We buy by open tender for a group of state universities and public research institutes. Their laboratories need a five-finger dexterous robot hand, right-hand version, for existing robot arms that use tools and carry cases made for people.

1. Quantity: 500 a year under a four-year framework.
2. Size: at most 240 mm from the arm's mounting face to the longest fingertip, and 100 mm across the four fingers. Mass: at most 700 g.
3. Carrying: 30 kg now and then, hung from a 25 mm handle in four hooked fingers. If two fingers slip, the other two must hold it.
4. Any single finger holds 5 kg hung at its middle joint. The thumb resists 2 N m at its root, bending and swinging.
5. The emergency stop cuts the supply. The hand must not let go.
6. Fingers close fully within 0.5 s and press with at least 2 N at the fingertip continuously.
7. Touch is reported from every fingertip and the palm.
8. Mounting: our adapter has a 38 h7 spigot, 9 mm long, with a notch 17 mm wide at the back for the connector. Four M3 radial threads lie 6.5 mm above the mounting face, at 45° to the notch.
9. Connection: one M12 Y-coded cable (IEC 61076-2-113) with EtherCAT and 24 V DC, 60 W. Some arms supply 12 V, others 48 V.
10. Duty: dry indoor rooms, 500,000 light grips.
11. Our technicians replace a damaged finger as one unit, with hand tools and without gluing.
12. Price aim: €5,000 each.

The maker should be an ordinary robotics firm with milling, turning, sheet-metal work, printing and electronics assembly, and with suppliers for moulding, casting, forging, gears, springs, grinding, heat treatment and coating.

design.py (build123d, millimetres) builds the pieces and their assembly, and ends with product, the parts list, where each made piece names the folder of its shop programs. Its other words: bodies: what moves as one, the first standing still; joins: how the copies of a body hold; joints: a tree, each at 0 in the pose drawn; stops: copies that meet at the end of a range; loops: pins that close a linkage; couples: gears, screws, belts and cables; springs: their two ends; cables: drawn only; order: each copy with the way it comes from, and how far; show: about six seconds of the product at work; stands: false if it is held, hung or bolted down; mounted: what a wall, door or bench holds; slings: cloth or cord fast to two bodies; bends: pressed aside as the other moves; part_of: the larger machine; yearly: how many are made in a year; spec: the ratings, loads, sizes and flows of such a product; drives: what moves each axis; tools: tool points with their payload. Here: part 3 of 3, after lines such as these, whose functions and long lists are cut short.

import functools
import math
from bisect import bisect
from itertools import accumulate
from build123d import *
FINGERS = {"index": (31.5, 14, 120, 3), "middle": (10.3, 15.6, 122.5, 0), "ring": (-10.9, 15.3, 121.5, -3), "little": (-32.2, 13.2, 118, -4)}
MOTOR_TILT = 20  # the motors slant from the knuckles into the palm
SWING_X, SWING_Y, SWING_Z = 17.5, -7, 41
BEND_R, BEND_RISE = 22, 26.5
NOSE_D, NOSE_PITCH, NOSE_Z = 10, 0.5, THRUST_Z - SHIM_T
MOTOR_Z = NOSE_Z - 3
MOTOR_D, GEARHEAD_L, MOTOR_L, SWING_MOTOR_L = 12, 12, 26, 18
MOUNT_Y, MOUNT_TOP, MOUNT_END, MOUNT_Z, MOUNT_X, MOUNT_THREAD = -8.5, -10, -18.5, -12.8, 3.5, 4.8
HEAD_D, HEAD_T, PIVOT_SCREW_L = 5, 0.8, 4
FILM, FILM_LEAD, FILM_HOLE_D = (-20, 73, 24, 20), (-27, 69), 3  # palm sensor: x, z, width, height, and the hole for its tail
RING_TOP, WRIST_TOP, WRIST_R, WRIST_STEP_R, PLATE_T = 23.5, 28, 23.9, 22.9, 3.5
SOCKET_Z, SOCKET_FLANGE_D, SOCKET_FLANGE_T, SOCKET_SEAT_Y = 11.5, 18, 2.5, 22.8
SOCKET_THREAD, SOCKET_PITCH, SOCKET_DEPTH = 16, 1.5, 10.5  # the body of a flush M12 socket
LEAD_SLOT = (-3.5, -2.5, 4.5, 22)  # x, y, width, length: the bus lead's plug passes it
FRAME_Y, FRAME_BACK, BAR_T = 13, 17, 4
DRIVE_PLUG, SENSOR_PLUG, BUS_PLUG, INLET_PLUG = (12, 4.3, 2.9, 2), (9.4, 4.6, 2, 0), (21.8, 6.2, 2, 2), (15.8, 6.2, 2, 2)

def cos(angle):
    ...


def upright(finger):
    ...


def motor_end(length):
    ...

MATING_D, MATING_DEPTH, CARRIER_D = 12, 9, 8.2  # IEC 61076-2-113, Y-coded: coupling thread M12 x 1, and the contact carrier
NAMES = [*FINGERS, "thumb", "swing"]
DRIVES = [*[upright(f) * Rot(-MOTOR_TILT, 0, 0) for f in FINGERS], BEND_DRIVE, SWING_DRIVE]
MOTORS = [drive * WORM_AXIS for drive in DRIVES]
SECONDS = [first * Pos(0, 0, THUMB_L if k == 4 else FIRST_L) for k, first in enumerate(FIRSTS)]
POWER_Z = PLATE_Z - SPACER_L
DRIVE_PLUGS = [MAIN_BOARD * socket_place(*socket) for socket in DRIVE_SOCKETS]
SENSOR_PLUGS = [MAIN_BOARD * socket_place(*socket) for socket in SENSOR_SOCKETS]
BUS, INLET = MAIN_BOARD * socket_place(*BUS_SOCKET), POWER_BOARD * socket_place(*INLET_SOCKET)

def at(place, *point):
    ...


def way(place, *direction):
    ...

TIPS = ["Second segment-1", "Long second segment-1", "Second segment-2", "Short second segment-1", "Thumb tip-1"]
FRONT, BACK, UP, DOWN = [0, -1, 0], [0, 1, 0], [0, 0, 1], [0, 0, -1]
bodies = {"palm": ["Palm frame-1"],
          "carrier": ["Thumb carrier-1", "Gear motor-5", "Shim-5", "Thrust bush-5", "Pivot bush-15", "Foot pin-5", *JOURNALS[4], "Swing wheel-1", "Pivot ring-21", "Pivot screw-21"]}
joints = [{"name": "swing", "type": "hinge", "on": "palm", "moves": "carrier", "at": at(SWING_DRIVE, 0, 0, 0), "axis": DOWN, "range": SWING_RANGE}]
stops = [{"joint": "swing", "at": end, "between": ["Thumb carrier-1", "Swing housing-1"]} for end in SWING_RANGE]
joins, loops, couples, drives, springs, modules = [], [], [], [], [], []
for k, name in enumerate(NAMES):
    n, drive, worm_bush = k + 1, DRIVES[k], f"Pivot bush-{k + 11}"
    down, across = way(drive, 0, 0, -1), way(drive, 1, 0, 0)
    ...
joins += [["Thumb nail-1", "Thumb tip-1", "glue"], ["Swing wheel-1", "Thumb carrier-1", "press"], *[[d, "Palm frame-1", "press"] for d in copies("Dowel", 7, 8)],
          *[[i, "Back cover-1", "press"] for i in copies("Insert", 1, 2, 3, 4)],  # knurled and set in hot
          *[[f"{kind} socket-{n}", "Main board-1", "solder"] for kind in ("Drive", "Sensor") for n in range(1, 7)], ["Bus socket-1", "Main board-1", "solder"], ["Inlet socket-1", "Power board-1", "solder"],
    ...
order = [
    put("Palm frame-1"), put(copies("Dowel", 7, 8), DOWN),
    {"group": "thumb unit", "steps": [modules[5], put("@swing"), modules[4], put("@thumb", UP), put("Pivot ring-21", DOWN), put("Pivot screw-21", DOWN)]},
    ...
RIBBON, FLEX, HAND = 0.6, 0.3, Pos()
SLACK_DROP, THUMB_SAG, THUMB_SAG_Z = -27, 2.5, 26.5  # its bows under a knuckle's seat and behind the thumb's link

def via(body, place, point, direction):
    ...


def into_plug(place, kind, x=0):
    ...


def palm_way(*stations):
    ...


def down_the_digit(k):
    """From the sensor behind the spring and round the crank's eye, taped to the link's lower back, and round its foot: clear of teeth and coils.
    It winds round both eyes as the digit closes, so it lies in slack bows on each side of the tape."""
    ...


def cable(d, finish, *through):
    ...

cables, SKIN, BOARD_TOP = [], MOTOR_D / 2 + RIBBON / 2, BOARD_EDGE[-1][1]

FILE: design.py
for k, finger in enumerate(FINGERS):
    inward, x, before = math.copysign(1, -FINGERS[finger][0]), DRIVE_PLUGS[k].position.X, MOUNT_Y - BAR_T - 0.6
    crest = MOTORS[k] * Pos(0, SKIN + 0.1, (BOARD_TOP + 4.5 - FINGERS[finger][2]) / cos(MOTOR_TILT) + 6.3)
    cables += [cable(RIBBON, "grey plastic", via("palm", MOTORS[k], (0, SKIN, motor_end(MOTOR_L) + 1.5), UP), via("palm", crest, (0, 0, -3), UP),
                     *palm_way((((crest.position.X + x) / 2, (crest.position.Y + 25) / 2, BOARD_TOP + 5.3), (x - crest.position.X, 25 - crest.position.Y, 0))), into_plug(DRIVE_PLUGS[k], DRIVE_PLUG)),
               cable(FLEX, "black plastic", *down_the_digit(k), via("palm", upright(finger), (0, before, MOUNT_TOP - 1.5), DOWN), via("palm", upright(finger), (0, before, SLACK_DROP), DOWN),
                     via("palm", MOTORS[k], (inward * 6.4, -3, -31.5), (0, 1, -0.3)), via("palm", MOTORS[k], (inward * 6.4, 3, -33.5), (0, 1, -0.3)), into_plug(SENSOR_PLUGS[k], SENSOR_PLUG))]
# The thumb's leads leave the carrier on the swing's axis, so they only twist as it swings
THUMB_WAY = lambda dz: palm_way(((SWING_X + 6, SWING_Y + 1.5, 70 + dz), (1, 0.5, 0)), ((33, 3, 65 + dz), (0.3, 1, -0.5)), ((33.5, 14, 63 + dz), (0, 1, 0.2)))
cables += [
    cable(RIBBON, "grey plastic", via("carrier", MOTORS[4], (-SKIN, 0, motor_end(MOTOR_L) + 1.5), UP), via("carrier", MOTORS[4], (-SKIN, -1, -36), (0, -0.3, 1)), via("carrier", MOTORS[4], (-3.5, -6.5, -29), (0.5, -0.6, 1)),
          via("carrier", MOTORS[4], (0, -10.5, -BEND_R), FRONT), *THUMB_WAY(0), *palm_way(((33.3, 18.5, 66), (-0.2, 1, 1.4))), into_plug(DRIVE_PLUGS[4], DRIVE_PLUG)),
    cable(FLEX, "black plastic", *down_the_digit(4), via("carrier", DRIVES[4], (0, -7.8, -11.5), (0, 0.4, -1)), via("carrier", MOTORS[4], (0, -9, 4.5 - BEND_R), DOWN), via("carrier", MOTORS[4], (0, -12, 1 - BEND_R), FRONT),
          *THUMB_WAY(1.5), *palm_way(((31.5, 21.5, 66.5), (-0.4, 1, 0.3))), into_plug(SENSOR_PLUGS[4], SENSOR_PLUG)),
    cable(RIBBON, "grey plastic", via("palm", MOTORS[5], (0, SKIN, motor_end(SWING_MOTOR_L) + 1.5), (-1, 0, 0)), *palm_way(((-26, 12, 51), (-1, 0.6, 2)), ((-33, 17, 63), (-0.2, 0.5, 1))), into_plug(DRIVE_PLUGS[5], DRIVE_PLUG)),
    cable(FLEX, "black plastic", *palm_way(((FILM_LEAD[0], -15.5, FILM_LEAD[1]), BACK), ((FILM_LEAD[0], -11, FILM_LEAD[1]), BACK), ((-35, 3, 64.5), (-0.2, 1, -0.1)), ((-34.5, 17, 65.5), (0.2, 1, 0.2))),
          into_plug(SENSOR_PLUGS[5], SENSOR_PLUG))]
for n, colour in ((-1, "red"), (0, "black"), (1, "blue")):  # flat leads, each drawn by its thickness: plus, return, and EtherCAT with the supply's sense wire
    x, y = LEAD_SLOT[0], LEAD_SLOT[1] + 4 * n
    cables += [cable(1, f"{colour} plastic", *palm_way(((x, y, POWER_Z), UP), ((x, y, WRIST_TOP - 1), UP), ((x + 5, y + 0.5, 32), (1, 0.2, 0)), ((12 - 1.3 * n, 13.5, 31.8), BACK),
                                                       ((7.5 - 2.5 * n, 19.8 - 0.7 * n, 32.8 - 0.5 * n), (-1, 0.5 - 0.3 * n, 0.45 - 0.3 * n))), into_plug(BUS, BUS_PLUG, 6 * n - 1)),
               cable(1, f"{colour} plastic", *palm_way(((2.2 * n, SOCKET_SEAT_Y - SOCKET_DEPTH, SOCKET_Z + 0.5), FRONT), ((-8, 3.5 - 1.5 * n, 11.5), (-1, -0.3, 0)), ((-15.5, -2.2 * n, 11.3), (-1, 0, 0)), ((-20.3, -2.2 * n, 15.7), UP)),
                     into_plug(INLET, INLET_PLUG, 2.2 * n))]

DARK, RUBBER, SHELL = "#30343a anodised aluminium", "#1d1d1f rubber", "#2c3036 plastic"
AL7075, AL6061, BRONZE, STAINLESS, ALLOY_STEEL = "aluminium 7075-T6", "aluminium 6061-T6", "phosphor bronze", "stainless steel 303", "alloy steel 42CrMo4"
MADE = {"Wrist collar": (AL6061, "satin aluminium"), "Wrist ring": (AL6061, "#8b8f8e anodised aluminium"), "Wrist plate": (AL6061, "#555b5e anodised aluminium"),
        **{name: (AL7075, DARK) for name in ("Palm frame", "Knuckle housing", "Thumb carrier", "Swing housing", "First segment", "Second segment", "Long second segment",
                                             "Short second segment", "Thumb segment", "Thumb tip", "Thumb nail")},
        **{name: ("PC-ABS", SHELL) for name in ("Palm shell", "Back cover")},
        **{name: ("rubber CR", RUBBER) for name in ("Palm pad", "Rib plug", "Seam plug", "Web plug", "Thumb bellows")},
        **{name: ("silicone", RUBBER) for name in ("Fingertip sleeve", "Short fingertip sleeve", "Thumb pad")},
        **{name: (BRONZE, "bronze") for name in ("Journal bush", "Swing bush", "Pivot bush", "Thrust bush")},
        **{name: (ALLOY_STEEL, "blackened steel") for name in ("Finger link", "Thumb link", "Worm wheel", "Swing wheel")},
        **{name: (STAINLESS, "stainless steel") for name in ("Middle pin", "Thumb pin", "Foot pin", "Pivot ring")},
        **{name: (ALLOY_STEEL, "steel") for name in ("Worm", "Knuckle shaft")},
        "Joint spring": ("stainless spring steel 301", "stainless steel"), "Main board": ("FR4", "green"), "Power board": ("FR4", "green")}
GEAR_MOTOR = "brushless coreless gear motor 12 x {} mm, 9 V {} W, planetary gearbox 25:1, magnetic encoder"


def thread(male, d, pitch, z0, z1):
    return {"male": male, "d": d, "pitch": pitch, "from": [0, 0, z0], "to": [0, 0, z1]}


pieces = {name: {"folder": name.lower().replace(" ", "_"), "material": material, "finish": finish} for name, (material, finish) in MADE.items()}
pieces["Joint spring"]["flexible"] = True
for name, length, watts, grams in (("Gear motor", MOTOR_L, 7, 21.5), ("Swing motor", SWING_MOTOR_L, 4, 17)):
    unit = {"bought": GEAR_MOTOR.format(length, watts), "material": "steel", "finish": "steel"}
    pieces.update({name: {**unit, "grams": grams, "threads": [thread(True, NOSE_D, NOSE_PITCH, MOTOR_Z, NOSE_Z - 0.6)]}, f"{name} shaft": {**unit, "grams": 0.5}})
pieces.update({
    "Shim": {"bought": "shim 5 x 8.9 x 0.2, picked from 0.1 to 0.3", "material": "steel", "finish": "steel", "grams": 0.07},
    "Crank pin": {"bought": "ISO2338 2x10"}, "Dowel": {"bought": "ISO2338 2x6"},
    "Pivot screw": {"bought": "wafer head socket screw M2 x 4, head 5, stainless", "material": "stainless steel", "finish": "stainless steel", "grams": 0.2, "threads": [thread(True, 2, 0.4, 0, -PIVOT_SCREW_L)]},
    "Mount screw": {"bought": "ISO7380 M2.5x8"}, "Wrist screw": {"bought": "ISO4762 M2.5x10"}, "Foot screw": {"bought": "ISO7380 M3x8"}, "Wheel screw": {"bought": "ISO4762 M3x12"},
    "Screw M2x6": {"bought": "ISO4762 M2x6"}, "Screw M2x16": {"bought": "ISO4762 M2x16"},
    "Insert": {"bought": "INSERT M2x4"},
    "Spacer": {"bought": "spacer sleeve 2.2 x 4 x 2", "material": "brass", "finish": "brass", "grams": 0.15},
    "Gap pad": {"bought": "thermal gap pad 11 x 11 x 2.5, 6 W/m K, self-adhesive", "material": "silicone", "finish": "grey rubber", "grams": 0.9},
    "Touch sensor": {"bought": "tactile sensor module 4.6 x 8 with a flat tail of 4 ways, three-axis force and proximity, 3.3 V I2C", "material": "polyimide", "finish": "amber plastic", "grams": 0.1},
    "Palm sensor": {"bought": "tactile sensor film 24 x 20 with a flat tail of 4 ways, 3.3 V I2C", "material": "polyimide", "finish": "amber plastic", "grams": 0.3},
    **{f"Drive {part}": {"bought": "JST SH connector, 10 pins, side entry, 1 A a pin", "material": "PA6", "finish": "ivory plastic", "grams": 0.2} for part in ("socket", "plug")},
    "Sensor socket": {"bought": "Amphenol F32Q flat cable connector, 4 pins, pitch 0.5", "material": "PA6", "finish": "ivory plastic", "grams": 0.1},
    **{f"{kind} {part}": {"bought": f"Molex Pico-Lock connector, {pins} pins, 3 A a pin", "material": "PA6", "finish": "black plastic", "grams": 0.25}
       for kind, pins in (("Bus", 12), ("Inlet", 8)) for part in ("socket", "plug")},
    "Socket": {"bought": "circular connector M12 Y-coded, female, 8 pins, front mount M16 x 1.5, with pigtail, 50 V, 6 A a power pin", "material": "brass", "finish": "nickel", "grams": 10,
               "threads": [thread(True, SOCKET_THREAD, SOCKET_PITCH, 0, -6.5), thread(False, MATING_D, 1, SOCKET_FLANGE_T, SOCKET_FLANGE_T - MATING_DEPTH + 1)]},
})

HOOK = 33  # a handle of 25 lies in the hooked fingers this far before the knuckles
GRIP = at(upright("middle"), -FINGERS["middle"][0], -HOOK, 0)

product = {
    "name": "Five-finger dexterous robot hand",
    "yearly": 500,
    "pieces": pieces, "bodies": bodies, "joins": joins, "joints": joints, "stops": stops, "loops": loops, "couples": couples, "drives": drives, "springs": springs,
    "bends": [["Thumb bellows-1", name] for name in ("Thumb carrier-1", "Thumb link-1", "Foot pin-5", "Worm-5")],
    "slings": [["Thumb bellows-1", "palm", "thumb first"]],
    "cables": cables, "order": order,
    # The 30 kg hang on the four hooked fingers, held by the locked worms and not by the motors
    "tools": [{"on": "Palm frame-1", "at": GRIP, "payload_kg": 30}],
    "stands": False, "mounted": ["Wrist collar-1"], "part_of": "robot arm",
    "show": [{"move": {f: 62 for f in FINGERS}, "seconds": 1.1}, {"move": {f: 0 for f in FINGERS}, "seconds": 0.9},
             {"move": {"swing": 30, "thumb": 8}, "seconds": 0.9}, {"move": {"index": 38.5, "thumb": 19}, "seconds": 0.9},
             {"move": {"middle": 30, "ring": 55, "little": 60}, "seconds": 0.8}, {"move": {name: 0 for name in NAMES}, "seconds": 1.4}],
    "spec": {"size": [None, None, 213], "grams": 540, "volts": 24, "watts": 60, "mates": [["Socket-1", "M12x1"]],
             "loads": [{"on": "Palm frame-1", "newtons": 294, "way": UP, "at": GRIP}, *[{"joint": name, "newton_metres": 5 if name in FINGERS else 2} for name in NAMES],
                       {"on": TIPS[1], "newtons": 49, "way": way(SECONDS[1], 0, 1, 0), "at": at(SECONDS[1], 0, -6, 3)}]},
}
